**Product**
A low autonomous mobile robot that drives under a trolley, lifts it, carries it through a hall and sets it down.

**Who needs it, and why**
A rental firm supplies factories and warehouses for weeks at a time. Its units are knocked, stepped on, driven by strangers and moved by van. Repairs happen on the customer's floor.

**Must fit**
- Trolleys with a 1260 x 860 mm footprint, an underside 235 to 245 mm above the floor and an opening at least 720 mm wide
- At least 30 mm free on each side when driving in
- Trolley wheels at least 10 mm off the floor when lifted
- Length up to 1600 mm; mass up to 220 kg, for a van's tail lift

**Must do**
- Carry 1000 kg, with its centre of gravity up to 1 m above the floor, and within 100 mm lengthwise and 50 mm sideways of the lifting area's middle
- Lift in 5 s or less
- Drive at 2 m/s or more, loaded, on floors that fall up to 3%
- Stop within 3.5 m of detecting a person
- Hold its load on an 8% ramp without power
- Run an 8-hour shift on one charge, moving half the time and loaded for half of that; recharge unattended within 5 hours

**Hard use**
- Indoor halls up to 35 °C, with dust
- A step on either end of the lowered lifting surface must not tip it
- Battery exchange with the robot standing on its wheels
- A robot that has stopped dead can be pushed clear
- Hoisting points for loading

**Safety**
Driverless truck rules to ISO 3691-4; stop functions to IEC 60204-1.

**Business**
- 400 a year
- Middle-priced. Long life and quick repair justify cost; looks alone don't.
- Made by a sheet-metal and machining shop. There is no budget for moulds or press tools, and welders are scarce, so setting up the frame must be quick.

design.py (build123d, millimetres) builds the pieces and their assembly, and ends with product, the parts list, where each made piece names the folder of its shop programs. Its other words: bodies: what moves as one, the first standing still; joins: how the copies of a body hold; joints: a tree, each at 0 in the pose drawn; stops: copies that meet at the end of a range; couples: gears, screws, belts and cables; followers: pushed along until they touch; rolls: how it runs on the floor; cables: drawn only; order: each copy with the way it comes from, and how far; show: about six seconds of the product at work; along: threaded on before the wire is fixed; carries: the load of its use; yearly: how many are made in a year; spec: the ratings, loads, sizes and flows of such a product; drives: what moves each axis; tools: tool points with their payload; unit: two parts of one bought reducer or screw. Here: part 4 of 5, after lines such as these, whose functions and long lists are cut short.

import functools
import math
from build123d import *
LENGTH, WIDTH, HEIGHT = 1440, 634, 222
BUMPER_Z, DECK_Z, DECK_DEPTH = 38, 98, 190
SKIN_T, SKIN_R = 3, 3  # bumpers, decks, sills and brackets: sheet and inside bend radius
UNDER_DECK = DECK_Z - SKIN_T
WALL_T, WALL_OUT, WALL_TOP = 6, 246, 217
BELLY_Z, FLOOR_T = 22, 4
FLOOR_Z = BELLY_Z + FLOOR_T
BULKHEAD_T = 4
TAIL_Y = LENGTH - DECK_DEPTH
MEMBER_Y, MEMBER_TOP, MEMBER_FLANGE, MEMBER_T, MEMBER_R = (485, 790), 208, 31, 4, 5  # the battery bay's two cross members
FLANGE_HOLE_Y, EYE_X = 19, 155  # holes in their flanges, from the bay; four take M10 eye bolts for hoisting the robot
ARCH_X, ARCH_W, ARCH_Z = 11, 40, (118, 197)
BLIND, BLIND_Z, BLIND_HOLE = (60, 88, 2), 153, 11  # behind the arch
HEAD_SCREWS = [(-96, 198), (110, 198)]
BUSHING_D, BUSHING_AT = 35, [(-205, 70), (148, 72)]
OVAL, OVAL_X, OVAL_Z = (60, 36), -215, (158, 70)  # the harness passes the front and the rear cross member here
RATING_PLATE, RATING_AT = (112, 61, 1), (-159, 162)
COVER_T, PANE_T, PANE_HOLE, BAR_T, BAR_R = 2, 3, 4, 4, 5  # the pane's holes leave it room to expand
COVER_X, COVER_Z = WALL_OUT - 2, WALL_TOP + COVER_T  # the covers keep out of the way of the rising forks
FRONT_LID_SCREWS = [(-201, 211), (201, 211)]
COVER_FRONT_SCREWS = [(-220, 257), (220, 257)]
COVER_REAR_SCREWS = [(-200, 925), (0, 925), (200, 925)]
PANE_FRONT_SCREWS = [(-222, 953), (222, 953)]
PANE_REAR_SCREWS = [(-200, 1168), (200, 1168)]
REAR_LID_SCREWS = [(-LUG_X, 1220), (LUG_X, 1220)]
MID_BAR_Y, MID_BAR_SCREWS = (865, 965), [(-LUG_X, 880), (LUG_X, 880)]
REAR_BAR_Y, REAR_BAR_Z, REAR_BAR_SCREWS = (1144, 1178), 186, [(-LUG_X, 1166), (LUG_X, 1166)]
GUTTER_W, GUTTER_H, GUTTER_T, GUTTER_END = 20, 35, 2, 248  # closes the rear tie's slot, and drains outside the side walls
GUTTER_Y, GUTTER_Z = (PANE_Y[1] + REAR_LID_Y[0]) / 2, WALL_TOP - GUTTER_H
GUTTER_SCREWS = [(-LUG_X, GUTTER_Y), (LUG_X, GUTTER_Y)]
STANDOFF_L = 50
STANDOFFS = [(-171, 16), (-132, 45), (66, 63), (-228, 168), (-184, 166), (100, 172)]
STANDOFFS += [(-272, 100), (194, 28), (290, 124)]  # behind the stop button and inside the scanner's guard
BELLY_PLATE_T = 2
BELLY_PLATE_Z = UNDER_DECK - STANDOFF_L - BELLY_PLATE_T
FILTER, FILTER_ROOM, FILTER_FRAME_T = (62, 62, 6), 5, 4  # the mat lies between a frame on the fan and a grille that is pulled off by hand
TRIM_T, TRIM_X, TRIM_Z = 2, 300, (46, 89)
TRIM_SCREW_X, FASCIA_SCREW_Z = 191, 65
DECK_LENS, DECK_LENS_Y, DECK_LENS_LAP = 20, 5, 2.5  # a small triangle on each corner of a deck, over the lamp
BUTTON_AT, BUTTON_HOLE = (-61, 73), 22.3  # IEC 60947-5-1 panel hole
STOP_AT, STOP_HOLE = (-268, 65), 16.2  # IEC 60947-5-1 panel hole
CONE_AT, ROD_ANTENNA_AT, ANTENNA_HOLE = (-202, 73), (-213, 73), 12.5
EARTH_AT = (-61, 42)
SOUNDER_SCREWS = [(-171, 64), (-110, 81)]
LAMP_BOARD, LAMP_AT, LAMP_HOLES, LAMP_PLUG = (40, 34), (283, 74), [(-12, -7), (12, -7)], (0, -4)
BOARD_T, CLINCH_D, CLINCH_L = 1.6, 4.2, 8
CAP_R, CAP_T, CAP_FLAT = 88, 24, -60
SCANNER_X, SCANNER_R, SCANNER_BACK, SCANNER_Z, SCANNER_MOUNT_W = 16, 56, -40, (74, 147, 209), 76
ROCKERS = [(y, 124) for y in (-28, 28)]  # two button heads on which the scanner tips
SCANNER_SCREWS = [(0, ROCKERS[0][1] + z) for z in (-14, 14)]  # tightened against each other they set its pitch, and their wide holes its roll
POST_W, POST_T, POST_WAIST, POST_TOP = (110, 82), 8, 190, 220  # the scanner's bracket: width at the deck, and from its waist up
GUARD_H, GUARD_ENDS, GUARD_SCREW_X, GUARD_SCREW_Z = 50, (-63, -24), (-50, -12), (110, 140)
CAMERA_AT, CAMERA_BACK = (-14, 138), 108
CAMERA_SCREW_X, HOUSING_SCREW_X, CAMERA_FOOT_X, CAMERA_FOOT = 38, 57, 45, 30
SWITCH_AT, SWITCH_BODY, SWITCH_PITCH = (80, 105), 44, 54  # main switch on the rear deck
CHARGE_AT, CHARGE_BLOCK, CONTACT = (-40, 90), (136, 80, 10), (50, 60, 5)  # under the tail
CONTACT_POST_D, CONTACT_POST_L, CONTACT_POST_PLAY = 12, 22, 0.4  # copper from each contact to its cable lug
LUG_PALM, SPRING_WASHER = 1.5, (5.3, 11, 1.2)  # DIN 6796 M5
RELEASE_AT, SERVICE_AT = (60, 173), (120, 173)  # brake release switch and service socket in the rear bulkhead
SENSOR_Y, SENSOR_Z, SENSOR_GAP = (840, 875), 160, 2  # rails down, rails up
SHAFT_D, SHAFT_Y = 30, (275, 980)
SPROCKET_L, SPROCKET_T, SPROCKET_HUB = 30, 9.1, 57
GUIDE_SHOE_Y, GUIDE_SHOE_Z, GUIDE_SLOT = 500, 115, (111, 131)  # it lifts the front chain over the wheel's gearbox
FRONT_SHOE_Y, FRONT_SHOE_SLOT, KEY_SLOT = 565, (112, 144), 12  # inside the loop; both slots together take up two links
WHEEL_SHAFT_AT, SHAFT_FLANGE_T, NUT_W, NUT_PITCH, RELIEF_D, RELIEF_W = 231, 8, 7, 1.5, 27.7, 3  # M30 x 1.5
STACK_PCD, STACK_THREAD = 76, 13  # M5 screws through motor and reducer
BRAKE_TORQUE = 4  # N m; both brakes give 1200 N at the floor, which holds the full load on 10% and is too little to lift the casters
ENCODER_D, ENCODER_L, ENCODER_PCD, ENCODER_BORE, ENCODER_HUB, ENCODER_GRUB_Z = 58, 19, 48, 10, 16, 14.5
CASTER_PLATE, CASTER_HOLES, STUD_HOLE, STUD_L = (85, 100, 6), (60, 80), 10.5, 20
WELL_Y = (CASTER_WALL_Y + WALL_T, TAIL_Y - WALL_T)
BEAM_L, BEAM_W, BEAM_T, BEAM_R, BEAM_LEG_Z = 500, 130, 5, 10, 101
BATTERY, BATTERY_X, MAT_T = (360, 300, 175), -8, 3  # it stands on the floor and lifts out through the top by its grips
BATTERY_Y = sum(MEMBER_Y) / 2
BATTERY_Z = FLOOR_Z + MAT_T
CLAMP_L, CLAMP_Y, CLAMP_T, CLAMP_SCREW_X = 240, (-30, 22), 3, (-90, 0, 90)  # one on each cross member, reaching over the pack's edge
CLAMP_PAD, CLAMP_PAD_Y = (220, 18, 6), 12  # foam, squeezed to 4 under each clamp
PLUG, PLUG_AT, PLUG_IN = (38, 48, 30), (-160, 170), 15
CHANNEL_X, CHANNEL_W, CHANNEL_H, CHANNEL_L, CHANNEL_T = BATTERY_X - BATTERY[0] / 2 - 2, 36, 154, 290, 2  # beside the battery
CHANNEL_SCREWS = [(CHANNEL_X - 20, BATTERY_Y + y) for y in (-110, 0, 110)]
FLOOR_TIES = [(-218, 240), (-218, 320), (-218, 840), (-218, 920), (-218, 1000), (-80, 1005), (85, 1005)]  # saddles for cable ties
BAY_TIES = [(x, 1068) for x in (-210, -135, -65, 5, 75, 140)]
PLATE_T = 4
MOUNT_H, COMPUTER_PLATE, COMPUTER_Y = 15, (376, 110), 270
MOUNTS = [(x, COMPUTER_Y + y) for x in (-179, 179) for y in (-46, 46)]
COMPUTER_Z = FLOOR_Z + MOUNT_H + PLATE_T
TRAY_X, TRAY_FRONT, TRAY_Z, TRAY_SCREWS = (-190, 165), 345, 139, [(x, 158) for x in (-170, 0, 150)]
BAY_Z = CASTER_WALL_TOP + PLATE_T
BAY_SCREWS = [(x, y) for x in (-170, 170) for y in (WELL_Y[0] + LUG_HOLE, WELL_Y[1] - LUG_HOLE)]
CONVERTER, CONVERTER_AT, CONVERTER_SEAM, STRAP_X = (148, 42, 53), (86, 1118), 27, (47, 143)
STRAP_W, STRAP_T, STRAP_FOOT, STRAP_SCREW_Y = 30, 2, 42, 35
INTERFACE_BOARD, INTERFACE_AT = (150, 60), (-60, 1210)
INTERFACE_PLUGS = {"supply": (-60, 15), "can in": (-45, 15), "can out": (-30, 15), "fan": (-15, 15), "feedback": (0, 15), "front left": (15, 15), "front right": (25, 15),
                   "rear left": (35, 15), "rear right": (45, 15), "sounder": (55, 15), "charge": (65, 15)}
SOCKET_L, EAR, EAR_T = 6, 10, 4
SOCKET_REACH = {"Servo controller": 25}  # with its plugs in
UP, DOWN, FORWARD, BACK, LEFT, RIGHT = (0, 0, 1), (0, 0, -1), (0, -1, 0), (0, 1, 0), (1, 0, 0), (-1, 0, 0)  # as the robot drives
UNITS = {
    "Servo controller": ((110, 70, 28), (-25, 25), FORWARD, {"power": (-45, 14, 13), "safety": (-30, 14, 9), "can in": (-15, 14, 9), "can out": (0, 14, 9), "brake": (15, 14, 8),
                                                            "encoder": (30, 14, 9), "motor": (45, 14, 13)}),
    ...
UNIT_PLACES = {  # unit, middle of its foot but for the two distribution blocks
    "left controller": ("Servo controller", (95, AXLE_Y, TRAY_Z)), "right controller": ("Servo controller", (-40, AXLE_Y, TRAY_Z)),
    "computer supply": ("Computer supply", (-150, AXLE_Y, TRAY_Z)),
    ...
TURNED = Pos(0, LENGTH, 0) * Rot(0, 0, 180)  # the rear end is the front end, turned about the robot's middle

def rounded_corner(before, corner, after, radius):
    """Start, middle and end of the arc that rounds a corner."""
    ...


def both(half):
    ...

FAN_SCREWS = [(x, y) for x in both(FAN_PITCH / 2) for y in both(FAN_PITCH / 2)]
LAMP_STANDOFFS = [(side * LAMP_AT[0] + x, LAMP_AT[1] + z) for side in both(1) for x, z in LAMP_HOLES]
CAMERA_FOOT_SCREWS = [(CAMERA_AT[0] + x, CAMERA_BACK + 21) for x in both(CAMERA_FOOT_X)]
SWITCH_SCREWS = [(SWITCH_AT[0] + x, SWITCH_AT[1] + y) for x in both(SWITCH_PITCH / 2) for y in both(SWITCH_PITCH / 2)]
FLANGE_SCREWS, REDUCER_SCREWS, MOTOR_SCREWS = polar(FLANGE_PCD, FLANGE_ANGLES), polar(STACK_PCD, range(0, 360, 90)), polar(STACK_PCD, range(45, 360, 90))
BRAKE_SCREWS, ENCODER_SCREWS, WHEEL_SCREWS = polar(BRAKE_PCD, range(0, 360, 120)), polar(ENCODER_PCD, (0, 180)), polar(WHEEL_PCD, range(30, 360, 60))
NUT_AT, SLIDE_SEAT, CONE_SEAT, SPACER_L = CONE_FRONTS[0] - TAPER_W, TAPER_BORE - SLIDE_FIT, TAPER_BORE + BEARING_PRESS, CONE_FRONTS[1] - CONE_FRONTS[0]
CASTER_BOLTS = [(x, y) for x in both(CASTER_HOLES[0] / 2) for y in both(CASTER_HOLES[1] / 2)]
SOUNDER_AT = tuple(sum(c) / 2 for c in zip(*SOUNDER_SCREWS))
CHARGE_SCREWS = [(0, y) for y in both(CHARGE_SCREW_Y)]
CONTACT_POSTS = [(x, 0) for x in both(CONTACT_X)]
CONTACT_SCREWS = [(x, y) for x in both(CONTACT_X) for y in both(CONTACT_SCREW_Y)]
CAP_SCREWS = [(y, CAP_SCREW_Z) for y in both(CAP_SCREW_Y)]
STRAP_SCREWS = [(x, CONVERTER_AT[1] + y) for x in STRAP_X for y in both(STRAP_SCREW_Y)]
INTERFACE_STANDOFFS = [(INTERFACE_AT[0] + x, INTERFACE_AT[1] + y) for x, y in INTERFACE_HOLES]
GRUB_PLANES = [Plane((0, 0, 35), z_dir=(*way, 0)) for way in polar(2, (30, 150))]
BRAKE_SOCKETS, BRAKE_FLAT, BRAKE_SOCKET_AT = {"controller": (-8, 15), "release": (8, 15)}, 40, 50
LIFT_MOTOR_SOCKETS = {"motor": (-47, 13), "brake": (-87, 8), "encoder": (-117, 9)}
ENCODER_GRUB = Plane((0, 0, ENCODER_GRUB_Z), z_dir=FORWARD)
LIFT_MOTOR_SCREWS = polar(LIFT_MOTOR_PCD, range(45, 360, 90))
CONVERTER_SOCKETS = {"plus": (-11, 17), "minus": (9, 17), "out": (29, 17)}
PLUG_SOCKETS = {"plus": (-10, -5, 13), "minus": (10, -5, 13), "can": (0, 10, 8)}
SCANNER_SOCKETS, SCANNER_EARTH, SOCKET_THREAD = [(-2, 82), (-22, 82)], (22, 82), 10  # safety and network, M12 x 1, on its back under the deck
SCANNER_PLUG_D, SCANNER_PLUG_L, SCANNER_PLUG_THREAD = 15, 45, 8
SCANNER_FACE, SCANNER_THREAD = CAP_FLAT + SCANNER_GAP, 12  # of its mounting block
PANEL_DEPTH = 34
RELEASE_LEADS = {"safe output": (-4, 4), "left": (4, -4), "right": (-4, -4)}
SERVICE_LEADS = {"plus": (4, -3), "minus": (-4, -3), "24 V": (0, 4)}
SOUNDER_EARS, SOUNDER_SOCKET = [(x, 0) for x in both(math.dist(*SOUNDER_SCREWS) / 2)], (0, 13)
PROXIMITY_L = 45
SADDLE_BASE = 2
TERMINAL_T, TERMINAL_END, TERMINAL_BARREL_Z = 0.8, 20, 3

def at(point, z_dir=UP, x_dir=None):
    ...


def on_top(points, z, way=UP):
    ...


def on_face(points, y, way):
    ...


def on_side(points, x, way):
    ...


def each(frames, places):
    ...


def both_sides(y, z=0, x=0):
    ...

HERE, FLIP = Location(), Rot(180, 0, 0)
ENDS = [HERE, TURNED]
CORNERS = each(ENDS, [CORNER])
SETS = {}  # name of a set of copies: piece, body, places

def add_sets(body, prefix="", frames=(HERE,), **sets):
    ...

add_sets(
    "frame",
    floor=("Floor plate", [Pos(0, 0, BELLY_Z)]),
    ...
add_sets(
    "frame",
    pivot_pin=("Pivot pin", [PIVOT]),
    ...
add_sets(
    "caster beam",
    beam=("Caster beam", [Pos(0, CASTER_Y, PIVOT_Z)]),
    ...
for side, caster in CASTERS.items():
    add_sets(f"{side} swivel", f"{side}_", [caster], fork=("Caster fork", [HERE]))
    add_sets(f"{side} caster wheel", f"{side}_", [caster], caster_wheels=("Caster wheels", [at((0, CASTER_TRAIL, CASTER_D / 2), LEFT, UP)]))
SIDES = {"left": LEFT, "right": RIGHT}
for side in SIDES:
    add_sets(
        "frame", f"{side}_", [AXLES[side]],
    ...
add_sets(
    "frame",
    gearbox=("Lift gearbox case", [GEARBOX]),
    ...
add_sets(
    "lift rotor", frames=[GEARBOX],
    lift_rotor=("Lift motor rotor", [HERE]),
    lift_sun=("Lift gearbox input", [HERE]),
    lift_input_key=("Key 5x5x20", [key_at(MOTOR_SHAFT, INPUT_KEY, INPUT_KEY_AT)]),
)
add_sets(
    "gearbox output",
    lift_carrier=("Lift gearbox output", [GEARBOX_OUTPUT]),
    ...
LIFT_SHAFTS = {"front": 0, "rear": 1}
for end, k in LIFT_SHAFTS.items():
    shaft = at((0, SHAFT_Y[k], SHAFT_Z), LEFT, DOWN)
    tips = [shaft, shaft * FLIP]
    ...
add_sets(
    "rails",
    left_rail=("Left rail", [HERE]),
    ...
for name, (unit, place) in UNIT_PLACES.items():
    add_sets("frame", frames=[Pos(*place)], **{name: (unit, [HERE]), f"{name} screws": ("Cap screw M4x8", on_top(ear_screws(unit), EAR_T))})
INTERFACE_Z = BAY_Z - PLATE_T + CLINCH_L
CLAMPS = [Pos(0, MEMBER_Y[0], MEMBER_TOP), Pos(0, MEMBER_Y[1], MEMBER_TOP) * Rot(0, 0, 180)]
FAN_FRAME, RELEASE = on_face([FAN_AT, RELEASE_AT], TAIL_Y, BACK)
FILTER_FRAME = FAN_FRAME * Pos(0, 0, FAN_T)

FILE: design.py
add_sets(
    "frame",
    mounts=("Rubber mount", on_top(MOUNTS, FLOOR_Z)),
    computer_plate=("Computer plate", [Pos(0, 0, COMPUTER_Z)]),
    mount_screws=("Cap screw M4x8", on_top(MOUNTS, COMPUTER_Z)),
    tray=("Controller tray", [HERE]),
    tray_screws=("Cap screw M4x8", on_face(TRAY_SCREWS, MEMBER_Y[0] - MEMBER_T - PLATE_T, FORWARD)),
    bay_plate=("Electronics plate", [Pos(0, 0, BAY_Z)]),
    bay_screws=("Cap screw M4x8", on_top(BAY_SCREWS, BAY_Z)),
    interface_standoffs=("Clinch standoff", on_top(INTERFACE_STANDOFFS, BAY_Z - PLATE_T)),
    interface_board=("Interface board", [Pos(*INTERFACE_AT, INTERFACE_Z)]),
    interface_screws=("Button screw M3x8", on_top(INTERFACE_STANDOFFS, INTERFACE_Z + BOARD_T)),
    converter=("Converter", [Pos(*CONVERTER_AT, BAY_Z)]),
    converter_straps=("Converter strap", [Pos(x, CONVERTER_AT[1], BAY_Z) for x in STRAP_X]),
    converter_screws=("Button screw M4x6", on_top(STRAP_SCREWS, BAY_Z + STRAP_T) + on_top([(x, CONVERTER_AT[1]) for x in STRAP_X], BAY_Z + CONVERTER[2] + STRAP_T)),
    battery_mat=("Battery mat", [Pos(BATTERY_X, BATTERY_Y, FLOOR_Z)]),
    battery=("Battery", [Pos(BATTERY_X, BATTERY_Y, BATTERY_Z)]),
    battery_plug=("Battery plug", [Pos(PLUG_AT[0], BATTERY_Y + BATTERY[1] / 2 - PLUG_IN, PLUG_AT[1])]),
    clamps=("Battery clamp", CLAMPS),
    clamp_pads=("Clamp pad", each(CLAMPS, [Pos(0, CLAMP_PAD_Y, 0)])),
    clamp_screws=("Cap screw M4x8", each(CLAMPS, on_top([(x, -FLANGE_HOLE_Y) for x in CLAMP_SCREW_X], CLAMP_T))),
    channel=("Cable channel", [Pos(CHANNEL_X, BATTERY_Y, FLOOR_Z)]),
    channel_screws=("Button screw M4x6", on_top(CHANNEL_SCREWS, FLOOR_Z + CHANNEL_T)),
    oval_bushings=("Oval bushing", on_face([(OVAL_X, OVAL_Z[0])], MEMBER_Y[0] - MEMBER_T, FORWARD) + on_face([(OVAL_X, OVAL_Z[1])], MEMBER_Y[1] + MEMBER_T, BACK)),
    floor_saddles=("Tie saddle", on_top(FLOOR_TIES, FLOOR_Z)),
    floor_saddle_screws=("Button screw M4x6", on_top(FLOOR_TIES, FLOOR_Z + SADDLE_BASE)),
    bay_saddles=("Tie saddle", on_top(BAY_TIES, BAY_Z)),
    bay_saddle_screws=("Button screw M4x6", on_top(BAY_TIES, BAY_Z + SADDLE_BASE)),
    fan=("Fan frame", [FAN_FRAME]),
    filter_frame=("Filter frame", [FILTER_FRAME]),
    fan_screws=("Countersunk screw M4x35", each([FILTER_FRAME], on_top(FAN_SCREWS, FILTER_FRAME_T))),
    air_filter=("Air filter", [FILTER_FRAME * Pos(0, 0, FILTER_FRAME_T)]),
    filter_grille=("Filter grille", [FILTER_FRAME]),
    bay_seal=("Bay seal", [Pos(0, 0, BAY_Z)]),
    slot_blinds=("Slot blind", on_side([(y, sum(FRONT_SHOE_SLOT) / 2) for y in (GUIDE_SHOE_Y, FRONT_SHOE_Y)], -WALL_OUT, RIGHT)),
    release=("Release switch body", [RELEASE]),
    service_socket=("Service socket", on_face([SERVICE_AT], TAIL_Y, BACK)),
    service_nuts=("Panel nut M22x1", on_face([RELEASE_AT, SERVICE_AT], WELL_Y[1], FORWARD)),
    blind=("Arch blind", on_face([(ARCH_X, BLIND_Z)], DECK_DEPTH + BULKHEAD_T, FORWARD)),
    bushings=("Cable bushing", on_face(BUSHING_AT, DECK_DEPTH, FORWARD)),
)
add_sets("fan", fan_rotor=("Fan rotor", [FAN_FRAME]))
add_sets("brake release", release_handle=("Release switch handle", [RELEASE]))

# ---------------------------------------------------------------- what both ends carry
STOP, BUTTON = Pos(*STOP_AT, DECK_Z), on_face([BUTTON_AT], 0, FORWARD)[0]
TRIM_SCREWS = [(x, FASCIA_SCREW_Z) for x in both(TRIM_SCREW_X)]
add_sets(
    "frame", frames=ENDS,
    lamp_standoffs=("Clinch standoff", on_face(LAMP_STANDOFFS, 0, BACK)),
    lamp_boards=("Lamp board", on_face([(side * LAMP_AT[0], LAMP_AT[1]) for side in (1, -1)], CLINCH_L + BOARD_T, FORWARD)),
    lamp_screws=("Button screw M3x8", on_face(LAMP_STANDOFFS, CLINCH_L + BOARD_T, BACK)),
    lenses=("Lens", both_sides(-TRIM_T / 2)),
    deck_lenses=("Deck lens", [Pos(-TRIM_X, DECK_LENS_Y, DECK_Z), Pos(TRIM_X, DECK_LENS_Y, DECK_Z) * Rot(0, 0, 90)]),
    trims=("Fascia trim", [HERE]),
    trim_screws=("Button screw M8x16", on_face(TRIM_SCREWS, -TRIM_T, FORWARD)),
    trim_nuts=("Nylon nut M8", on_face(TRIM_SCREWS, SKIN_T, BACK)),
    centre_screws=("Button screw M6x12", on_face([(0, FASCIA_SCREW_Z)], 0, FORWARD)),
    centre_nuts=("Nylon nut M6", on_face([(0, FASCIA_SCREW_Z)], SKIN_T, BACK)),
    stops=("Emergency stop body", [STOP]),
    stop_nuts=("Panel nut M16x1", on_top([STOP_AT], UNDER_DECK, DOWN)),
    buttons=("Push button body", [BUTTON]),
    button_nuts=("Panel nut M22x1", on_face([BUTTON_AT], SKIN_T, BACK)),
    earth_screws=("Cap screw M5x12", on_top([EARTH_AT], DECK_Z)),
    earth_terminals=("Ring terminal", [at((*EARTH_AT, UNDER_DECK), DOWN, BACK)]),
    earth_nuts=("Nylon nut M5", on_top([EARTH_AT], UNDER_DECK - TERMINAL_T, DOWN)),
    standoffs=("Hexagon standoff", on_top(STANDOFFS, UNDER_DECK, DOWN)),
    standoff_screws=("Button screw M5x12", on_top(STANDOFFS, DECK_Z)),
    belly_screws=("Button screw M5x12", on_top(STANDOFFS, BELLY_PLATE_Z, DOWN)),
)
add_sets(
    "frame", frames=CORNERS,
    guards=("Scanner guard", [HERE]),
    guard_screws=("Button screw M6x16", [place for x, way in zip(GUARD_SCREW_X, (FORWARD, BACK)) for place in on_face([(x, z) for z in GUARD_SCREW_Z], way[1] * CAP_R, way)]),
    scanners=("Safety scanner", [HERE]),
    rockers=("Button screw M5x8", on_side(ROCKERS, CAP_FLAT, LEFT)),
    scanner_screws=("Button screw M5x20", on_side(SCANNER_SCREWS, CAP_FLAT - POST_T, RIGHT)),
    scanner_plugs=("Scanner plug", on_side(SCANNER_SOCKETS, SCANNER_BACK - SOCKET_THREAD + SCANNER_PLUG_THREAD, RIGHT)),
    caps=("Scanner cap", [Pos(0, 0, HEIGHT)]),
    cap_screws=("Button screw M6x20", on_side(CAP_SCREWS, CAP_FLAT - POST_T, RIGHT)),
)
for end, frame in zip(LIFT_SHAFTS, ENDS):
    add_sets(f"{end} stop", f"{end}_", [frame], stop_head=("Emergency stop head", [STOP]))
    add_sets(f"{end} button", f"{end}_", [frame], plunger=("Push button plunger", [BUTTON]))

# ---------------------------------------------------------------- the nose, the tail and the covers
CAMERA_FRAME = on_face([CAMERA_AT], CAMERA_BACK, FORWARD)[0]
add_sets(
    "frame",
    cone=("Cone antenna", [Pos(*CONE_AT, DECK_Z)]),
    antenna_nuts=("Thin nut M12x1", on_top([CONE_AT], UNDER_DECK, DOWN) + each([TURNED], on_top([ROD_ANTENNA_AT], UNDER_DECK, DOWN))),
    sounder=("Sounder", [at((*SOUNDER_AT, UNDER_DECK), UP, Vector(*SOUNDER_SCREWS[1]) - Vector(*SOUNDER_SCREWS[0]))]),
    sounder_screws=("Button screw M3x8", on_top(SOUNDER_SCREWS, DECK_Z)),
    camera_bracket=("Camera bracket", [HERE]),
    camera_foot_screws=("Button screw M5x8", on_top(CAMERA_FOOT_SCREWS, DECK_Z + SKIN_T)),
    camera=("Depth camera", [CAMERA_FRAME]),
    camera_screws=("Button screw M3x8", each([CAMERA_FRAME], on_top([(x, 0) for x in both(CAMERA_SCREW_X)], -SKIN_T, DOWN))),
    camera_housing=("Camera housing", [CAMERA_FRAME]),
    housing_screws=("Cap screw M4x8", each([CAMERA_FRAME], on_top([(x, 0) for x in both(HOUSING_SCREW_X)], -SKIN_T, DOWN))),
    rating_plate=("Rating plate", [Pos(RATING_AT[0], DECK_DEPTH, RATING_AT[1])]),
    nose_belly=("Nose belly plate", [Pos(0, 0, BELLY_PLATE_Z)]),
    head_plate=("Head plate", [HERE]),
    head_screws=("Cap screw M4x8", on_face(HEAD_SCREWS, DECK_DEPTH + BULKHEAD_T + BAR_T, BACK)),
    mid_bar=("Mid crossbar", [Pos(0, 0, WALL_TOP)]),
    rear_bar=("Rear crossbar", [Pos(0, 0, WALL_TOP)]),
    bar_screws=("Countersunk screw M4x8", on_top(MID_BAR_SCREWS + REAR_BAR_SCREWS, WALL_TOP)),
    gutter=("Gutter", [at((0, GUTTER_Y, GUTTER_Z), LEFT, BACK)]),
    gutter_screws=("Button screw M4x6", on_top(GUTTER_SCREWS, GUTTER_Z + GUTTER_T)),
    front_lid=("Front lid", [Pos(0, 0, WALL_TOP)]),
    top_cover=("Top cover", [Pos(0, 0, WALL_TOP)]),
    pane=("Window pane", [Pos(0, 0, WALL_TOP)]),
    rear_lid=("Rear lid", [Pos(0, 0, WALL_TOP)]),
    cover_screws=("Button screw M4x6", on_top(FRONT_LID_SCREWS + COVER_FRONT_SCREWS + COVER_REAR_SCREWS + REAR_LID_SCREWS, COVER_Z)),
    pane_screws=("Button screw M3x8", on_top(PANE_FRONT_SCREWS + PANE_REAR_SCREWS, WALL_TOP + PANE_T)),
)
CHARGE_FRAME = TURNED * Pos(*CHARGE_AT, BELLY_PLATE_Z)
CABLE_LUG_Z = CONTACT_POST_L - CHARGE_BLOCK[2]
add_sets(
    "frame", frames=[TURNED],
    rod_antenna=("Rod antenna", [Pos(*ROD_ANTENNA_AT, DECK_Z)]),
    main_switch=("Main switch body", [Pos(*SWITCH_AT, DECK_Z)]),
    main_switch_screws=("Button screw M4x12", on_top(SWITCH_SCREWS, DECK_Z + 5)),
    tail_belly=("Tail belly plate", [Pos(0, 0, BELLY_PLATE_Z)]),
)
add_sets(
    "frame", frames=[CHARGE_FRAME],
    charge_block=("Charge block", [HERE]),
    charge_screws=("Button screw M5x20", on_top(CHARGE_SCREWS, -CHARGE_BLOCK[2], DOWN)),
    charge_nuts=("Nylon nut M5", on_top(CHARGE_SCREWS, BELLY_PLATE_T)),
    contacts=("Charge contact", on_top(CONTACT_POSTS, -CHARGE_BLOCK[2], DOWN)),
    contact_screws=("Countersunk screw M5x25", on_top(CONTACT_SCREWS, -CHARGE_BLOCK[2] - CONTACT[2], DOWN)),
    contact_nuts=("Nylon nut M5", on_top(CONTACT_SCREWS, 0)),
    contact_posts=("Contact post", on_top(CONTACT_POSTS, -CHARGE_BLOCK[2])),
    post_screws=("Countersunk screw M5x40", on_top(CONTACT_POSTS, -CHARGE_BLOCK[2] - CONTACT[2], DOWN)),
    cable_lugs=("Cable lug", on_top(CONTACT_POSTS, CABLE_LUG_Z)),
    lug_washers=("Conical spring washer", on_top(CONTACT_POSTS, CABLE_LUG_Z + LUG_PALM)),
    lug_nuts=("Nut M5", on_top(CONTACT_POSTS, CABLE_LUG_Z + LUG_PALM + SPRING_WASHER[2])),
)
add_sets("main switch", frames=[TURNED], knob=("Main switch knob", [Pos(*SWITCH_AT, DECK_Z)]))

COPY_NAMES, PLACES = {}, {}
for name, (piece, _, places) in SETS.items():
    before = PLACES.setdefault(piece, [])
    COPY_NAMES[name] = [f"{piece}-{len(before) + k + 1}" for k in range(len(places))]
    before.extend(places)


def names(*sets):
    return [copy for name in sets for copy in COPY_NAMES[name]]


def one(name, k=0):
    return COPY_NAMES[name][k]


def placed(piece, shape):
    return [place * shape for place in PLACES[piece]]


# ================================================================ parts list
GREY, RED, BLACK = "#45484c paint", "#e01b18 paint", "black plastic"
S355, S235, SHEET_ALU, BAR_ALU, ACETAL = "structural steel S355", "mild steel S235", "aluminium 5052-H32", "aluminium 6061-T6", "acetal (POM)"
MADE = {
    (S355, GREY): ["Floor plate", "Side wall", "Front bulkhead", "Rear bulkhead", "Caster wall", "Motor wall", "Battery stop", "Lug", "Cheek", "Caster beam", "Pivot tube",
                   "Scanner bracket", "Scanner rib", "Front cheek"],
    (S235, GREY): ["Front cross member", "Rear cross member", "Conduit", "Conduit flange", "Front sill", "Rear sill", "Sill lid", "Bumper", "Front deck", "Rear deck", "Guard post",
                   "Scanner guard", "Camera bracket", "Rear crossbar", "Cable channel", "Converter strap", "Battery clamp"],
    (S235, RED): ["Left rail", "Right rail", "Rear tie"],
    (S355, RED): ["Rail web", "Front tie"],
    (SHEET_ALU, GREY): ["Head plate", "Mid crossbar", "Rear lid", "Nose belly plate", "Tail belly plate", "Electronics plate"],
    (SHEET_ALU, RED): ["Top cover", "Fascia trim"],
    (SHEET_ALU, "aluminium"): ["Top strip", "Front lid", "Rating plate", "Computer plate", "Controller tray"],
    (BAR_ALU, GREY): ["Scanner cap", "Camera housing", "Gutter"],
    (BAR_ALU, "aluminium"): ["Axle housing", "Wheel hub"],
    ("steel C45", "blackened steel"): ["Lift shaft", "Eccentric", "Pivot pin"],
    ("steel C45", "zinc steel"): ["End cap", "Front tensioner post", "Rear tensioner post"],
    ("alloy steel 42CrMo4", "steel"): ["Wheel shaft", "Bearing spacer"],
    ("wear steel 450 HB", "steel"): ["Wear plate"],
    ("phosphor bronze", "bronze"): ["Guide sleeve"],
    ("copper", "nickel"): ["Charge contact", "Contact post"],
    (ACETAL, BLACK): ["Guide fork", "Chain shoe"],
    ("phenolic laminate", BLACK): ["Charge block"],
    ("PC", "clear"): ["Window pane"],
    ("PC", "white plastic"): ["Lens", "Deck lens"],
    ("rubber NBR", "#38393b rubber"): ["Grip pad", "Battery mat"],
    ("ABS", BLACK): ["Arch blind", "Slot blind"],
    ("foam", "black foam"): ["Clamp pad", "Air filter", "Slot plug"],
    ("FR4", "green plastic"): ["Interface board", "Lamp board"],
}
COARSE = {3: 0.5, 4: 0.7, 5: 0.8, 6: 1, 8: 1.25, 10: 1.5}


def thread(d, places, span, male=False, pitch=None, plane=Plane.XY):
    ends = [[list(plane.from_local_coords((*p, z))) for z in span] for p in places]
    return [{"male": male, "d": d, "pitch": pitch or COARSE[d], "from": a, "to": b} for a, b in ends]


AXIS = [(0, 0)]
SPROCKET_THREADS = [t for way in (LEFT, BACK) for t in thread(6, AXIS, (SHAFT_D / 2, SPROCKET_HUB / 2), plane=Plane((0, 0, SPROCKET_L / 2), z_dir=way))]
BOUGHT = {  # name as sold: {piece: (material, finish, grams, threads)}
    "twin-wheel swivel castor 100, polyurethane tread, 400 kg": {"Caster plate": ("steel", "zinc steel", 530), "Caster fork": ("steel", "zinc steel", 710),
        "Caster wheels": ("steel and polyurethane", "#b09a7c plastic", 1100)},
    "self-clinching stud M10 x 20, high strength, ribbed under its head": {"Caster stud": ("steel", "zinc steel", 15, thread(10, AXIS, (-BEAM_T, -STUD_L), True))},
    "ribbed safety washer M14, 15 x 22 x 1.5": {"Safety washer": ("spring steel", "blackened steel", 2.3)},
    "flanged composite bush 20 x 23 x 21.5, flange 30": {"Pivot bush": ("mild steel strip with sintered bronze and PTFE lining", "tin-plated steel", 20)},
    "shaft circlip DIN 471 20 x 1.2, groove 19 x 1.3": {"Circlip": ("spring steel", "blackened steel", 1.3)},
    "antistatic strap, conductive rubber 20 x 3": {"Antistatic strap": ("rubber", "black rubber", 4)},
    "taper roller bearing 32006, 30 x 55 x 17": {"Taper bearing cup": ("bearing steel 100Cr6", "ground steel", 56),
                                                 "Taper bearing cone": ("bearing steel 100Cr6", "ground steel", 114)},
    "rotary shaft seal 40 x 62 x 7, type AS, nbr": {"Shaft seal": ("rubber", "black rubber", 27)},
    "self-locking bearing nut M30 x 1.5": {"Bearing lock nut": ("steel", "zinc steel", 43, thread(30, AXIS, (0, NUT_W), pitch=NUT_PITCH))},
    "press-on drive tyre 160 x 60, bore 120, cast NDI polyurethane 93 Shore A bonded to a steel band, 700 kg at 8 km/h": {"Tyre": ("polyurethane", "#b09a7c plastic", 510),
        "Tyre band": ("steel", "grey steel", 925)},
    "planetary gearbox 90, 12:1, 110 N m, 220 in an emergency stop": {
        "Wheel gearbox case": ("steel and aluminium", "black paint", 1800, thread(5, MOTOR_SCREWS, (0, STACK_THREAD))),
        "Wheel gearbox output": ("steel", "steel", 560), "Wheel gearbox input": ("steel", "steel", 90)},
    "brushless servo motor 48 V 750 W, 2.4 N m at 3150 rpm, two shaft ends": {"Wheel motor stator": ("aluminium, iron and copper", "black paint", 1850,
        thread(5, BRAKE_SCREWS, (0, STACK_THREAD))), "Wheel motor rotor": ("steel", "steel", 800)},
    f"spring brake {BRAKE_TORQUE} N m with steel friction plate, released by 24 V 20 W": {"Brake magnet": ("steel and copper", "zinc steel", 950, thread(3, ENCODER_SCREWS, (0, 9))),
        "Brake friction plate": ("steel", "ground steel", 250), "Brake disc": ("steel and lining", "grey steel", 95)},
    "kit encoder 58 with set-screw hub, commutation and safety channels, 5 V": {"Encoder case": ("aluminium", "aluminium", 100),
        "Encoder disc": ("stainless steel", "steel", 30, thread(3, AXIS, (ENCODER_BORE / 2, ENCODER_HUB / 2), plane=ENCODER_GRUB))},
    "planetary gearbox 120, 300:1, 260 N m": {"Lift gearbox case": ("steel and aluminium", "black paint", 6000, thread(5, LIFT_MOTOR_SCREWS, (0, 15))),
                                              "Lift gearbox output": ("steel", "steel", 1900), "Lift gearbox input": ("steel", "steel", 280)},
    "brushless servo motor 48 V 400 W, 1.27 N m at 3000 rpm, with 24 V holding brake and multi-turn absolute encoder": {
        "Lift motor stator": ("aluminium, iron and copper", "black paint", 1300),
        "Lift motor rotor": ("steel", "steel", 430)},
    "sprocket 10B-1, 15 teeth, bore 25 with keyway": {"Drive sprocket": ("steel C45", "blackened steel", 580, SPROCKET_THREADS)},
    "sprocket 10B-1, 15 teeth, bore 30 with keyway": {"Shaft sprocket": ("steel C45", "blackened steel", 530, SPROCKET_THREADS)},
    "roller chain 10B-1 of 90 links, with connecting link": {"Front chain": ("steel", "grey steel", 1355)},
    "roller chain 10B-1 of 32 links, with connecting link": {"Rear chain": ("steel", "grey steel", 482)},
    "two-bolt flange bearing UCFL206, bore 30, with two dowel holes": {"Flange bearing housing": ("cast iron", "green paint", 790),
        "Flange bearing inner ring": ("bearing steel 100Cr6", "bright steel", 140, [t for plane in GRUB_PLANES for t in thread(6, AXIS, (SHAFT_D / 2, 19.8), plane=plane)])},
    "slotted spring pin ISO 8752 5 x 20, heavy duty, 17.54 kN": {"Spring pin": ("spring steel", "oiled spring steel", 1.8)},
    "ball bearing 6015-2RS, 75 x 115 x 20": {"Roller inner ring": ("bearing steel 100Cr6", "ground steel", 280),
                                             "Roller outer ring": ("bearing steel 100Cr6", "ground steel", 370)},

    "inductive proximity switch M12 x 1, 24 V, range 4": {"Proximity switch": ("brass", "nickel", 25, thread(12, AXIS, (10 - PROXIMITY_L, -0.5), True, 1))},
    "blanking plug M12 x 1, thread 6 long, with hexagon socket": {"Blanking plug": ("brass", "nickel", 10, thread(12, AXIS, (-WALL_T, 0), True, 1))},
    "servo controller 48 V 30 A, 60 A peak, inrush limiter, CAN, safe torque off, brake output": {"Servo controller": ("aluminium", "#30343a paint", 330)},
    "fanless computer with graphics processor, 12 V 40 W": {"Computer": ("aluminium", "black anodised aluminium", 900)},
    "DC converter 24 V to 12 V, 100 W": {"Computer supply": ("aluminium", "aluminium", 150)},
    "Ethernet switch, 5 ports, 12 V 3 W": {"Network switch": ("aluminium", "#30343a paint", 200)},
    "wireless LAN radio, 12 V 6 W": {"Radio": ("aluminium", "#30343a paint", 180)},
    "inertial sensor, USB 5 V": {"Inertial sensor": ("aluminium", "orange anodised aluminium", 20)},
    "DC contactor 48 V 100 A, coil 24 V 3 W, with busbar terminals and a feedback contact": {"Contactor": ("PA6 and copper", BLACK, 330)},
    "fuse holder with fuse 80 V 100 A": {"Fuse holder": ("PA6 and copper", BLACK, 80)},
    "fuse holder with fuse 80 V 10 A": {"Branch fuse holder": ("PA6 and copper", BLACK, 20)},
    "fuse holder with fuse 80 V 50 A": {"Charge fuse holder": ("PA6 and copper", BLACK, 40)},
    "ideal diode module 80 V 60 A": {"Charge diode": ("aluminium", "aluminium", 70)},
    "axial fan 60 x 60 x 25, 24 V 3.6 W, 56 m3/h, 110 Pa, with speed signal": {"Fan frame": ("PBT", BLACK, 45), "Fan rotor": ("PBT", BLACK, 25)},
    "filter frame with finger guard, for a 60 fan": {"Filter frame": ("PA6", BLACK, 7)},
    "snap-on filter grille, for a 60 fan": {"Filter grille": ("PP", BLACK, 5)},
    "self-adhesive sealing strip, closed-cell foam 3 x 4, 840 long": {"Bay seal": ("foam", "black foam", 2)},
    "hold-to-run selector switch 22 mm, 24 V 4 A, spring return, 2 NO and 1 NC": {"Release switch body": ("PA6", BLACK, 30, thread(22, AXIS, (-14, 0), True, 1)),
        "Release switch handle": ("PA6", BLACK, 6)},
    "panel socket 22 mm with screw cap, 3 poles, 60 V 20 A": {"Service socket": ("PA6 and brass", BLACK, 35, thread(22, AXIS, (-14, 0), True, 1))},
    "two-pole distribution block 58 V 125 A, 8 ways with blade fuses": {"Distribution block": ("PA6 and brass", "#3f8fa8 plastic", 140)},
    "safety controller 24 V 4 W, with speed monitoring, delayed stop outputs and 2 A a safe output": {"Safety controller": ("PC-ABS", "#2b2d30 plastic", 300)},
    "DC converter 48 V to 24 V, 300 W": {"Converter": ("aluminium", "#6c74c0 paint", 520,
                                                       thread(4, [(x - CONVERTER_AT[0], 0) for x in STRAP_X], (CONVERTER[2] - 8, CONVERTER[2])))},
    "lithium-ion battery 48 V 120 Ah, 5.76 kWh, with protection board, thermistors and precharge": {"Battery": ("cells in an aluminium case", "aluminium", 30000)},
    "keyed battery plug 120 A with latch and CAN contacts": {"Battery plug": ("PC and copper", "blue plastic", 110)},
    "rubber mount 15 x 15, M4 stud and M4 hole": {"Rubber mount": ("rubber", "black rubber", 7, thread(4, AXIS, (-FLOOR_T, 0), True) + thread(4, AXIS, (MOUNT_H - 7, MOUNT_H)))},
    "open cable bushing for a 35 hole": {"Cable bushing": ("PA6", BLACK, 3)},
    "open cable bushing for a 60 x 36 slot": {"Oval bushing": ("PA6", BLACK, 4)},
    "cable tie saddle 22 x 14, for an M4 screw": {"Tie saddle": ("PA6", BLACK, 1.5)},
    "straight cable plug M12 x 1, 8 poles, moulded on": {"Scanner plug": ("TPU and brass", BLACK, 18, thread(12, AXIS, (0, SCANNER_PLUG_THREAD), pitch=1))},
    "safety laser scanner 275 degrees, protective field 4 m, 24 V 7 W": {"Safety scanner": ("aluminium and PC", "#2c2e31 plastic", 1150,
        thread(5, SCANNER_SCREWS, (SCANNER_FACE, SCANNER_FACE + SCANNER_THREAD), plane=Plane.YZ)
        + thread(12, SCANNER_SOCKETS, (SCANNER_BACK - SOCKET_THREAD, SCANNER_BACK), True, 1, Plane.YZ))},
    "stereo depth camera, USB 5 V 2 W": {"Depth camera": ("aluminium and glass", "#3a3a42 plastic", 75, thread(3, [(x, 0) for x in both(CAMERA_SCREW_X)], (0, 7)))},
    "emergency stop button 16 mm, 29 mm head, twist release, 2 NC": {"Emergency stop body": ("PA6", "#f0c010 plastic", 12, thread(16, AXIS, (-12, 0), True, 1)),
        "Emergency stop head": ("PA6", "#e8302a plastic", 6)},
    "flush push button switch 22 mm, 24 V, 1 NO": {"Push button body": ("PA6", BLACK, 22, thread(22, AXIS, (-14, 0), True, 1)),
                                                   "Push button plunger": ("PA6", "#55575a plastic", 4)},
    "battery main switch 48 V 150 A, quarter turn with detent": {"Main switch body": ("PA6 and copper", BLACK, 190), "Main switch knob": ("PA6", "red plastic", 20)},
    "dome antenna 2.4 and 5 GHz, M12 stud": {"Cone antenna": ("ASA", "white plastic", 45, thread(12, AXIS, (-12, 0), True, 1))},
    "rod antenna 2.4 and 5 GHz, M12 stud": {"Rod antenna": ("ASA", BLACK, 40, thread(12, AXIS, (-12, 0), True, 1))},
    "piezo sounder 24 V 0.5 W": {"Sounder": ("ABS", BLACK, 25, thread(3, SOUNDER_EARS, (-7, 0)))},
    "cable lug 10 mm2, M5": {"Cable lug": ("copper", "tin", 8)},
    "conical spring washer DIN 6796 M5, 5.3 x 11 x 1.2, pressed flat": {"Conical spring washer": ("spring steel", "zinc steel", 0.7)},
    "ring terminal 2.5 mm2, M5": {"Ring terminal": ("copper", "tin", 1.2)},
    "thin panel nut M16x1, hexagon 19, 2.5 thick, brass": {"Panel nut M16x1": ("brass", "nickel", 2.4, thread(16, AXIS, (0, 2.5), pitch=1))},
    "thin panel nut M22x1, hexagon 25, 3 thick, brass": {"Panel nut M22x1": ("brass", "nickel", 4.5, thread(22, AXIS, (0, 3), pitch=1))},
    "hexagon standoff M5 x 50, female-female, 8 across flats, steel": {"Hexagon standoff": ("steel", "zinc steel", 14, thread(5, AXIS, (0, STANDOFF_L)))},
}
STANDARDS = {"Cap screw": "ISO4762", "Button screw": "ISO7380", "Countersunk screw": "ISO10642", "Set screw": "ISO4026", "Nut": "ISO4032", "Nylon nut": "ISO7040",
             "Clinch nut": "CLINCH", "Thin nut": "ISO4035", "Washer": "ISO7089"}

PIECES = {piece: {"folder": piece.lower().replace(" ", "_"), "material": material, "finish": finish} for (material, finish), pieces in MADE.items() for piece in pieces}
PIECES["Side wall"]["threads"] = thread(12, [(y, SENSOR_Z) for y in SENSOR_Y], (0, WALL_T), pitch=1, plane=Plane.YZ)
PIECES["Wheel shaft"]["threads"] = thread(30, AXIS, (WHEEL_SHAFT_AT, NUT_AT), True, NUT_PITCH)
for sold_as, parts in BOUGHT.items():
    PIECES.update({piece: {"bought": sold_as, **dict(zip(("material", "finish", "grams", "threads"), data))} for piece, data in parts.items()})
PIECES["Circlip"]["flexible"] = True
PIECES["Clinch standoff"] = {"bought": f"STANDOFF M3x{CLINCH_L}"}
for piece in PLACES:
    kind, _, size = piece.rpartition(" ")
    if kind in STANDARDS:
        PIECES[piece] = {"bought": f"{STANDARDS[kind]} {size}"}
    elif kind == "Key":
        PIECES[piece] = {"bought": f"parallel key DIN6885 A {size.replace('x', ' x ')}, steel C45", "material": "steel C45", "finish": "steel",
                         "grams": round(math.prod(map(int, size.split("x"))) * 0.0074, 1)}
for piece in ("Button screw M8x16", "Button screw M6x12"):
    PIECES[piece]["finish"] = "dark grey steel"
for piece in ("Button screw M3x8", "Button screw M4x6", "Button screw M5x12", "Button screw M6x16", "Button screw M6x20", "Cap screw M5x12", "Countersunk screw M4x8"):
    PIECES[piece]["finish"] = "zinc steel"
PIECES["Button screw M5x6"]["finish"] = RED


# ================================================================ joins
def join(kind, first, *others):
    """Every copy of the first set with every copy of the others."""
    return [[a, b, kind] for a in names(first) for b in names(*others)]


def pair(kind, first, *others):
    """The copies of the first set, in turn, with those of the others; each of these takes an equal share."""
    many, few = names(first), names(*others)
    return [[a, few[k * len(few) // len(many)], kind] for k, a in enumerate(many)]


def alternate(kind, first, *others):
    few = names(*others)
    return [[a, few[k % len(few)], kind] for k, a in enumerate(names(first))]


CROSS_WALLS = ("front_bulkhead", "front_member", "rear_member", "caster_wall", "rear_bulkhead")
# Screws and plain nuts without a locking part of their own go in with medium threadlocker, which no join names
JOINS = [  # the welds are MIG fillets, stitched on the long seams
    *join("weld", "floor", "left_wall", "right_wall", *CROSS_WALLS[:4], "motor_wall", "battery_stop"),
    *join("weld", "left_wall", *CROSS_WALLS, "front_deck", "rear_deck"), *join("weld", "right_wall", *CROSS_WALLS, "front_deck", "rear_deck"),
    *join("weld", "motor_wall", "rear_member", "caster_wall"),
    *pair("weld", "conduits", "conduit_flanges"),  # TIG at the tube's end, dressed flush
    *alternate("weld", "wall_lugs", "right_wall", "left_wall"), *alternate("weld", "bay_lugs", "caster_wall", "rear_bulkhead"),
    *alternate("weld", "rest_lugs", "left_wall", "right_wall"),
    *alternate("weld", "cheeks", "left_wall", "right_wall"), *alternate("weld", "sill_lids", "left_wall", "right_wall"), *pair("weld", "sill_lids", "rear_sills"),
    *alternate("weld", "cheeks", "rear_sills"), *pair("weld", "front_cheeks", "left_wall", "right_wall"), *pair("weld", "front_cheeks", "front_sills"),
    *[[sill, one("bumpers", k), "weld"] for k, sills in enumerate(("front_sills", "rear_sills")) for sill in names(sills)],
    *pair("weld", "bumpers", "front_deck", "rear_deck"), *join("weld", "front_deck", "front_bulkhead"), *join("weld", "rear_deck", "rear_bulkhead"),
    *pair("weld", "guard_posts", "front_deck", "rear_deck"), *pair("weld", "scanner_brackets", "front_deck", "rear_deck"), *pair("weld", "scanner_ribs", "scanner_brackets"),
    *pair("weld", "scanner_ribs", "front_deck", "rear_deck"), *pair("weld", "scanner_ribs", "front_bulkhead", "rear_bulkhead"),
    *join("weld", "pivot_tube", "beam"), *join("press", "pivot_bushes", "pivot_tube"), *join("snap", "circlips", "pivot_pin"),
    *pair("weld", "rail_webs", "left_rail", "right_rail"), *join("weld", "front_tie", "left_rail", "right_rail"),
    *join("weld", "rear_tie", "left_rail", "right_rail", "rail_webs"),
    *alternate("glue", "pads", "strips"),
    *pair("press", "front_shoes", "front_posts"), *join("press", "rear_shoe", "rear_post"),
    *pair("press", "lamp_standoffs", "bumpers"), *join("press", "interface_standoffs", "bay_plate"), *join("press", "caster_studs", "beam"),
    *join("press", "camera_nuts", "front_deck"), *join("press", "switch_nuts", "rear_deck"), *pair("press", "oval_bushings", "front_member", "rear_member"),
    *join("press", "bushings", "front_bulkhead"), *alternate("press", "conduit_bushings", "conduits"),
    *join("press", "battery_plug", "battery"),  # its pins are gripped by sprung sockets, and a latch that isn't drawn holds it
    *pair("glue", "lenses", "bumpers"), *pair("glue", "deck_lenses", "front_deck", "rear_deck"), *join("glue", "front_bulkhead", "rating_plate", "blind"),
    *join("glue", "battery_mat", "floor"), *pair("glue", "clamp_pads", "clamps"),
    *join("snap", "filter_grille", "filter_frame"), *join("glue", "bay_seal", "bay_plate"), *join("glue", "slot_blinds", "right_wall"),
]
for side in SIDES:
    JOINS += [*join("press", f"{side}_housing", f"{side}_cups", f"{side}_seal"), *join("press", f"{side}_wheel_shaft", f"{side}_outer_cone"),
              *join("press", f"{side}_band", f"{side}_hub")]
for end in LIFT_SHAFTS:
    JOINS += [*pair("press", f"{end}_roller_rings", f"{end}_eccentrics"), *pair("press", f"{end}_dowels", f"{end}_units"),
              *pair("press", f"{end}_dowels", "left_wall", "right_wall"), *pair("glue", f"{end}_slot_plugs", f"{end}_units")]


# ================================================================ order of assembly
def put(*sets, way=UP, travel=260):
    return {"put": names(*sets), "from": list(way), "travel": travel}


def fit(*sets, travel=60, way=UP, then=()):
    """Steps that bring each copy of the sets in along one of its own axes: a screw along its shank. `then` is the rest of the way out."""
    steps = {}
    for name in sets:
        for copy, place in zip(COPY_NAMES[name], SETS[name][2]):
            heading = tuple(round(c, 4) + 0 for c in (place * Pos(*way)).position - place.position)
            way_in = {"path": [[c * travel for c in heading], *then]} if then else {"from": list(heading), "travel": travel}
            steps.setdefault(heading, {"put": [], **way_in})["put"].append(copy)
    return list(steps.values())


def fit_units(*sets, travel=60, way=UP):
    """The same for bought units, whose parts are the k-th copies of several sets."""
    steps = []
    for k, place in enumerate(SETS[sets[0]][2]):
        heading = [round(c, 4) + 0 for c in (place * Pos(*way)).position - place.position]
        steps.append({"put": [one(name, k) for name in sets], "from": heading, "travel": travel})
    return steps


def group(name, steps, **way_in):
    return [{"group": name, "steps": steps}, {"put": [f"@{name}"], **way_in}]


OUT = [0, 0, 200]


def wheel_drive(side):
    outward, inward = SIDES[side], [-c for c in SIDES[side]]
    s = lambda *sets: [f"{side}_{name}" for name in sets]
    gearbox = [put(*s("reducer", "carrier", "sun")), *fit(*s("output_key"))]
    motor = [put(*s("motor", "rotor")), *fit(*s("input_key", "brake_key"))]
    cartridge = [
        put(*s("housing")), *fit(*s("cups")), *fit(*s("outer_cone")), *fit(*s("seal")),
        *fit(*s("wheel_shaft"), travel=100),  # a tube through the housing backs the outer cone, so that its rollers carry none of the press force
        *fit(*s("spacer"), way=DOWN), *fit(*s("inner_cone")), *fit(*s("lock_nut")),  # a trial with a long gauge ring gives the spacer's length by its end play
        *group(f"{side} gearbox", gearbox, **{"from": inward, "travel": 60}), *fit(*s("reducer_screws"), travel=90),
        *group(f"{side} motor", motor, **{"from": inward, "travel": 60}), *fit(*s("motor_screws"), travel=100),
        put(*s("brake", "friction_plate", "brake_disc"), way=inward, travel=80), *fit(*s("brake_screws"), travel=70),
        put(*s("encoder", "encoder_hub"), way=inward, travel=40),
        *fit(*s("encoder_screws", "encoder_grub"), travel=40),
    ]
    wheel = [put(*s("hub")), put(*s("tyre", "band"), way=outward, travel=60)]
    return [*group(f"{side} drive", cartridge, **{"from": list(outward), "travel": 330}), *fit(*s("housing_screws"), travel=70),
            *group(f"{side} wheel", wheel, **{"from": list(outward), "travel": 70}), *fit(*s("wheel_screws"), travel=30)]


def lift_shaft(end):
    s = lambda *sets: [f"{end}_{name}" for name in sets]
    steps = [put(*s("shaft")), *fit(*s("long_key")), put(*s("sprocket"), way=LEFT, travel=170), *fit(*s("set_screws"), travel=30),
             *fit_units(*s("units", "unit_rings"), travel=100, way=DOWN), *fit(*s("sleeves")), *fit(*s("end_keys")),
             *fit(*s("eccentrics"), travel=40),
             *[{"put": [one(f"{end}_roller_rings", k), one(f"{end}_{side}_roller")], "from": list(way), "travel": 40} for k, (side, way) in enumerate(SIDES.items())],
             *fit(*s("end_caps"), travel=20), *fit(*s("end_screws"), travel=40)]
    return [*group(f"{end} lift shaft", steps, **{"from": list(UP), "travel": 150}), *fit(*s("unit_washers"), travel=20), put(*s("unit_nuts"), travel=70),
            *fit(*s("unit_screws"), travel=40), *fit(*s("dowels"), travel=25),  # the pins go in before the bolts are tightened
            *fit(*s("grub_screws"), travel=20),  # last, so that the bearings find their places between the walls
            put(*s("slot_plugs"), travel=40)]


def tensioners(end, posts, shoes, way):
    steps = [[{"put": [post]}, {"put": [shoe], "from": list(way), "travel": 30}] for post, shoe in zip(names(posts), names(shoes))]
    return [step for k, aside in enumerate(steps) for step in group(f"{end} tensioner {k + 1}", aside, **{"from": list(UP), "travel": 130})]


def clinched(name, sheet, parts, side, way, travel):
    """Clinch parts are pressed in from one side before their sheet is welded into the frame."""
    return group(name, [{"put": [sheet]}, {"put": parts, "from": list(side), "travel": 15}], **{"from": list(way), "travel": travel})


def boxed_units(*units):
    return [put(*units, travel=200), *fit(*[f"{unit} screws" for unit in units], travel=20)]


FRAME_STEPS = [
    put("floor"), put("front_bulkhead", "front_member", "rear_member", "caster_wall"), put("battery_stop"), {"put": names("motor_wall"), "from": list(LEFT), "travel": 130},
    put("rear_bulkhead", way=BACK), put("left_wall", way=LEFT, travel=40), put("right_wall", way=RIGHT, travel=40), *fit("wall_lugs", "bay_lugs", "rest_lugs", way=LEFT, travel=30),
    *fit("front_cheeks", "cheeks", way=LEFT), *fit("front_sills", "rear_sills", way=LEFT), put("sill_lids"),
    *clinched("front deck", one("front_deck"), names("camera_nuts"), DOWN, FORWARD, 60),
    *clinched("rear deck", one("rear_deck"), names("switch_nuts"), DOWN, BACK, 60),
    *clinched("front bumper", one("bumpers"), names("lamp_standoffs")[:4], FORWARD, FORWARD, 200),
    *clinched("rear bumper", one("bumpers", 1), names("lamp_standoffs")[4:], BACK, BACK, 200), put("guard_posts", "scanner_brackets", travel=130),
    put("scanner_ribs", travel=130),
]
BEAM_STEPS = [put("beam"), put("pivot_tube", way=BACK, travel=190), *fit("pivot_bushes", travel=30), *fit("caster_studs", travel=30),
              *[{"put": [one("caster_plates", k), one(f"{side}_fork"), one(f"{side}_caster_wheels")], "from": list(DOWN), "travel": 60} for k, side in enumerate(SIDES)],
              *[{"put": [nut], "path": [[0, 0, -11], [2 * x, 0, 0], [0, 0, -120]]} for nut, (x, _) in zip(names("caster_nuts"), 2 * CASTER_BOLTS)]]
GEARBOX_STEPS = [put("gearbox", "lift_carrier", "lift_sun"), *fit("lift_output_key"), *[{"put": [one("drive_sprockets", k)], "from": list(LEFT), "travel": 70} for k in (1, 0)],
                 *fit("drive_set_screws", travel=40)]
RAIL_STEPS = [put("left_rail", "right_rail"), put("rail_webs", way=DOWN, travel=110), put("front_tie", way=FORWARD, travel=30), put("rear_tie", way=BACK, travel=30),
              put("wear_plates", way=DOWN, travel=110), *fit("wear_screws", travel=20),
              *fit("guide_forks", way=RIGHT, travel=20), *fit("fork_screws", travel=20), put("strips", travel=30), *fit("strip_screws", "skirt_screws", travel=20),
              put("pads", travel=20)]
CAMERA_STEPS = [put("camera_bracket"), *fit("camera", travel=30), *fit("camera_screws", travel=15), *fit("camera_housing", travel=40), *fit("housing_screws", travel=15)]
TAIL_STEPS = [put("tail_belly"), put("charge_block", way=DOWN, travel=30), *fit("charge_screws", travel=30), *fit("charge_nuts", travel=20), put("contacts", way=DOWN, travel=30),
              *fit("contact_screws", "post_screws", travel=45), *fit("contact_nuts", travel=20), put("contact_posts", travel=40), put("cable_lugs", travel=30),
              put("lug_washers", travel=20), *fit("lug_nuts", travel=20)]
ORDER = [
    *FRAME_STEPS,
    *fit("bushings", travel=15, then=[[0, 0, -100]]), *fit("oval_bushings", travel=45, then=[OUT]), *fit("blanking_plugs", travel=45, then=[OUT]),
    *fit("blind", way=DOWN, travel=20, then=[OUT]), put("strap", way=DOWN, travel=60),
    *fit("strap_screw", travel=20), *fit("slot_blinds", travel=10, then=[OUT]),
    put("channel", "floor_saddles", "battery_mat", travel=100), *fit("channel_screws", "floor_saddle_screws", travel=20),
    *group("caster beam", BEAM_STEPS, **{"from": list(DOWN), "travel": 150}), put("pivot_pin", way=FORWARD, travel=215), *fit("circlips", travel=15),
    *[step for k in range(2) for step in group(f"conduit {k + 1}", [{"put": [one("conduits", k)]}, {"put": [one("conduit_flanges", k)], "from": list(FORWARD), "travel": 10}],
                                               path=[[0, -205, 0], OUT])],
    *fit("conduit_screws", "conduit_bushings", travel=20), *wheel_drive("left"), *wheel_drive("right"),
    *group("lift gearbox", GEARBOX_STEPS, path=[[-80, 0, 0], [0, 25, 0], OUT]), *fit("gearbox_screws", travel=165, then=[[0, 20, 0], OUT]),
    *group("lift motor", [put("lift_motor", "lift_rotor"), *fit("lift_input_key")], path=[[-35, 0, 0], OUT]), *fit("lift_motor_screws", travel=155, then=[OUT]),
    *boxed_units("inertial sensor", "lift controller", "drive contactor", "charge contactor", "fuse", "converter fuse", "charge fuse", "charge diode"),
    put("mounts", travel=200), put("computer_plate", travel=200), *fit("mount_screws", travel=20), *boxed_units("computer", "switch", "radio"),
    {"put": names("tray"), "path": [[0, -35, 0], OUT]}, *fit("tray_screws", travel=40, then=[OUT]), *boxed_units("left controller", "right controller", "computer supply"),
    *group("electronics plate", [put("bay_plate"), put("interface_standoffs", way=DOWN, travel=20), put("bay_seal", travel=20)], path=[[0, 0, 2], [0, -95, 0], [0, 0, 90]]),
    *fit("bay_screws", travel=20), put("interface_board", travel=80), *fit("interface_screws", travel=20), *boxed_units("bus block", "24 V block", "safety controller"),
    put("converter", "bay_saddles", travel=80), put("converter_straps", travel=80), *fit("converter_screws", "bay_saddle_screws", travel=20),
    put("release", "release_handle", way=BACK, travel=45), put("service_socket", way=BACK, travel=45), *fit("service_nuts", travel=35),
    *tensioners("front", "front_posts", "front_shoes", RIGHT), *tensioners("rear", "rear_post", "rear_shoe", LEFT), *fit("tensioner_washers", travel=15),
    *fit("front_post_screws", "rear_post_screw", travel=30), *lift_shaft("front"), *lift_shaft("rear"),
    {"put": names("front_chain", "rear_chain"), "in_place": "wound"},  # laid over the sprockets and closed by a connecting link
    *fit("lift_switches", way=DOWN, travel=40, then=[OUT]), *fit("lift_switch_nuts", travel=45),
    *fit("lamp_boards", way=DOWN, travel=20), *fit("lamp_screws", travel=15), *fit("lenses", way=DOWN, travel=100), *fit("trims", way=FORWARD, travel=20),
    put("deck_lenses", travel=20),
    *fit("trim_screws", "centre_screws", travel=25), *fit("trim_nuts", "centre_nuts", travel=20),
    *[{"put": [one("stops", k), one(f"{end}_stop_head")], "from": list(UP), "travel": 40} for k, end in enumerate(LIFT_SHAFTS)], *fit("stop_nuts", travel=30),
    *[{"put": [one("buttons", k), one(f"{end}_plunger")], "from": list((FORWARD, BACK)[k]), "travel": 45} for k, end in enumerate(LIFT_SHAFTS)], *fit("button_nuts", travel=40),
    put("cone", "rod_antenna", travel=30), *fit("antenna_nuts", travel=25), put("main_switch", "knob", travel=60), *fit("main_switch_screws", "earth_screws", travel=20),
    *fit("earth_terminals", travel=20), *fit("earth_nuts", travel=20),
    put("sounder", way=DOWN, travel=70), *fit("sounder_screws", travel=20), *fit("standoffs", travel=30), *fit("standoff_screws", travel=20),
    *group("camera", CAMERA_STEPS, **{"from": list(UP), "travel": 70}), *fit("camera_foot_screws", travel=20),
    *fit("rockers", travel=20), put("guards", travel=70), *fit("guard_screws", travel=20), put("scanners", travel=160), *fit("scanner_screws", travel=22),
    put("caps", travel=40), *fit("cap_screws", travel=22), *fit("scanner_plugs", travel=10, then=[[0, 0, -70]]), put("rating_plate", way=FORWARD, travel=20),
    put("fan", "fan_rotor", way=BACK, travel=30), *fit("filter_frame", travel=20), *fit("fan_screws", travel=40),
    *fit("air_filter", travel=20), *fit("filter_grille", travel=20), put("gutter", travel=50), *fit("gutter_screws", travel=40),
    *group("rails", RAIL_STEPS, **{"from": list(UP), "travel": 120}), *fit("keepers", travel=25),
    put("battery", travel=200),
    *[step for k in range(2) for step in group(f"battery clamp {k + 1}", [{"put": [one("clamps", k)]}, {"put": [one("clamp_pads", k)], "from": list(DOWN), "travel": 10}],
                                               **{"from": list(UP), "travel": 30})],
    *fit("clamp_screws", travel=20),
    {"put": names("battery_plug"), "path": [[0, 68, 0], [0, 0, 70]]},
    {"put": names("head_plate"), "path": [[0, 5, 0], [0, 0, 50]]}, *fit("head_screws", travel=100, then=[OUT]), put("mid_bar", "rear_bar", travel=50),
    *fit("bar_screws", travel=20),
    put("front_lid", "top_cover", "pane", "rear_lid", travel=20), *fit("cover_screws", "pane_screws", travel=20),
    put("nose_belly", way=DOWN, travel=30), *group("tail belly plate", TAIL_STEPS, **{"from": list(DOWN), "travel": 40}), *fit("belly_screws", travel=20),
]


# ================================================================ harness
def lead(name, point, way, k=0):
    """Where a cable leaves a copy, and its heading there, from the piece's own coordinates."""
    place = SETS[name][2][k]
    start = (place * Pos(*point)).position
    return start, (place * Pos(Vector(point) + Vector(way))).position - start


def socket(unit, key):
    kind = UNIT_PLACES[unit][0]
    (_, width, height), _, face, sockets = UNITS[kind]
    (a, b, _), reach = sockets[key], SOCKET_REACH.get(kind, SOCKET_L)
    return lead(unit, (a, b, height + reach) if face == UP else (a, -width / 2 - reach, b), face)


def facing(name, place, reach, k=0):
    return lead(name, (-place[0], reach, place[1]), BACK, k)


def battery_socket(key):
    return lead("battery_plug", (PLUG_SOCKETS[key][0], PLUG[1] + SOCKET_L, PLUG_SOCKETS[key][1]), BACK)


def converter_socket(key):
    return lead("converter", (CONVERTER_SOCKETS[key][0], -CONVERTER[1] / 2 - SOCKET_L, CONVERTER_SOCKETS[key][1]), FORWARD)


def board_socket(key):
    return lead("interface_board", (*INTERFACE_PLUGS[key], BOARD_T), UP)


def scanner_plug(k):
    return lead("scanner_plugs", (0, 0, SCANNER_PLUG_L), UP, k)


def scanner_earth(k):
    return lead("scanners", (SCANNER_BACK - SOCKET_L, *SCANNER_EARTH), RIGHT, k)


def brake_socket(side, key):
    return facing(f"{side}_brake", BRAKE_SOCKETS[key], BRAKE_SOCKET_AT)


def lift_motor_socket(key):
    return facing("lift_motor", (0, LIFT_MOTOR_SOCKETS[key][0]), 30 + SOCKET_L)


def tail_of(name, length, k=0, place=(0, 0)):
    return lead(name, (*place, -length), DOWN, k)


def release_lead(key):
    return tail_of("release", PANEL_DEPTH, place=RELEASE_LEADS[key])


def service_lead(key):
    return tail_of("service_socket", PANEL_DEPTH, place=SERVICE_LEADS[key])


BEND = 3.6  # least bend radius, in diameters


def cable(d, colour, start, straight, corners, last_straight, end):
    """A cable on the frame that leaves both its plugs straight, and rounds each corner between them."""
    (a, out), (b, back) = start, end
    line = [a, a + out * straight, *[Vector(c) for c in corners], b + back * last_straight, b]
    through = [(a, out)]
    for before, corner, after in zip(line, line[1:], line[2:]):
        headings = (corner - before).normalized(), (after - corner).normalized()
        if headings[0].dot(headings[1]) < 0.9999:
            arc = rounded_corner(before, corner, after, BEND * d)
            through += [p for p in zip(arc, (headings[0], (headings[0] + headings[1]).normalized(), headings[1])) if (p[0] - through[-1][0]).length > 1]
    through = [p for p in through if (p[0] - b).length > 1] + [(b, -back)]
    return {"d": d, "finish": f"{colour} rubber", "through": [["frame", [round(c, 2) for c in p], [round(c, 3) for c in heading]] for p, heading in through]}
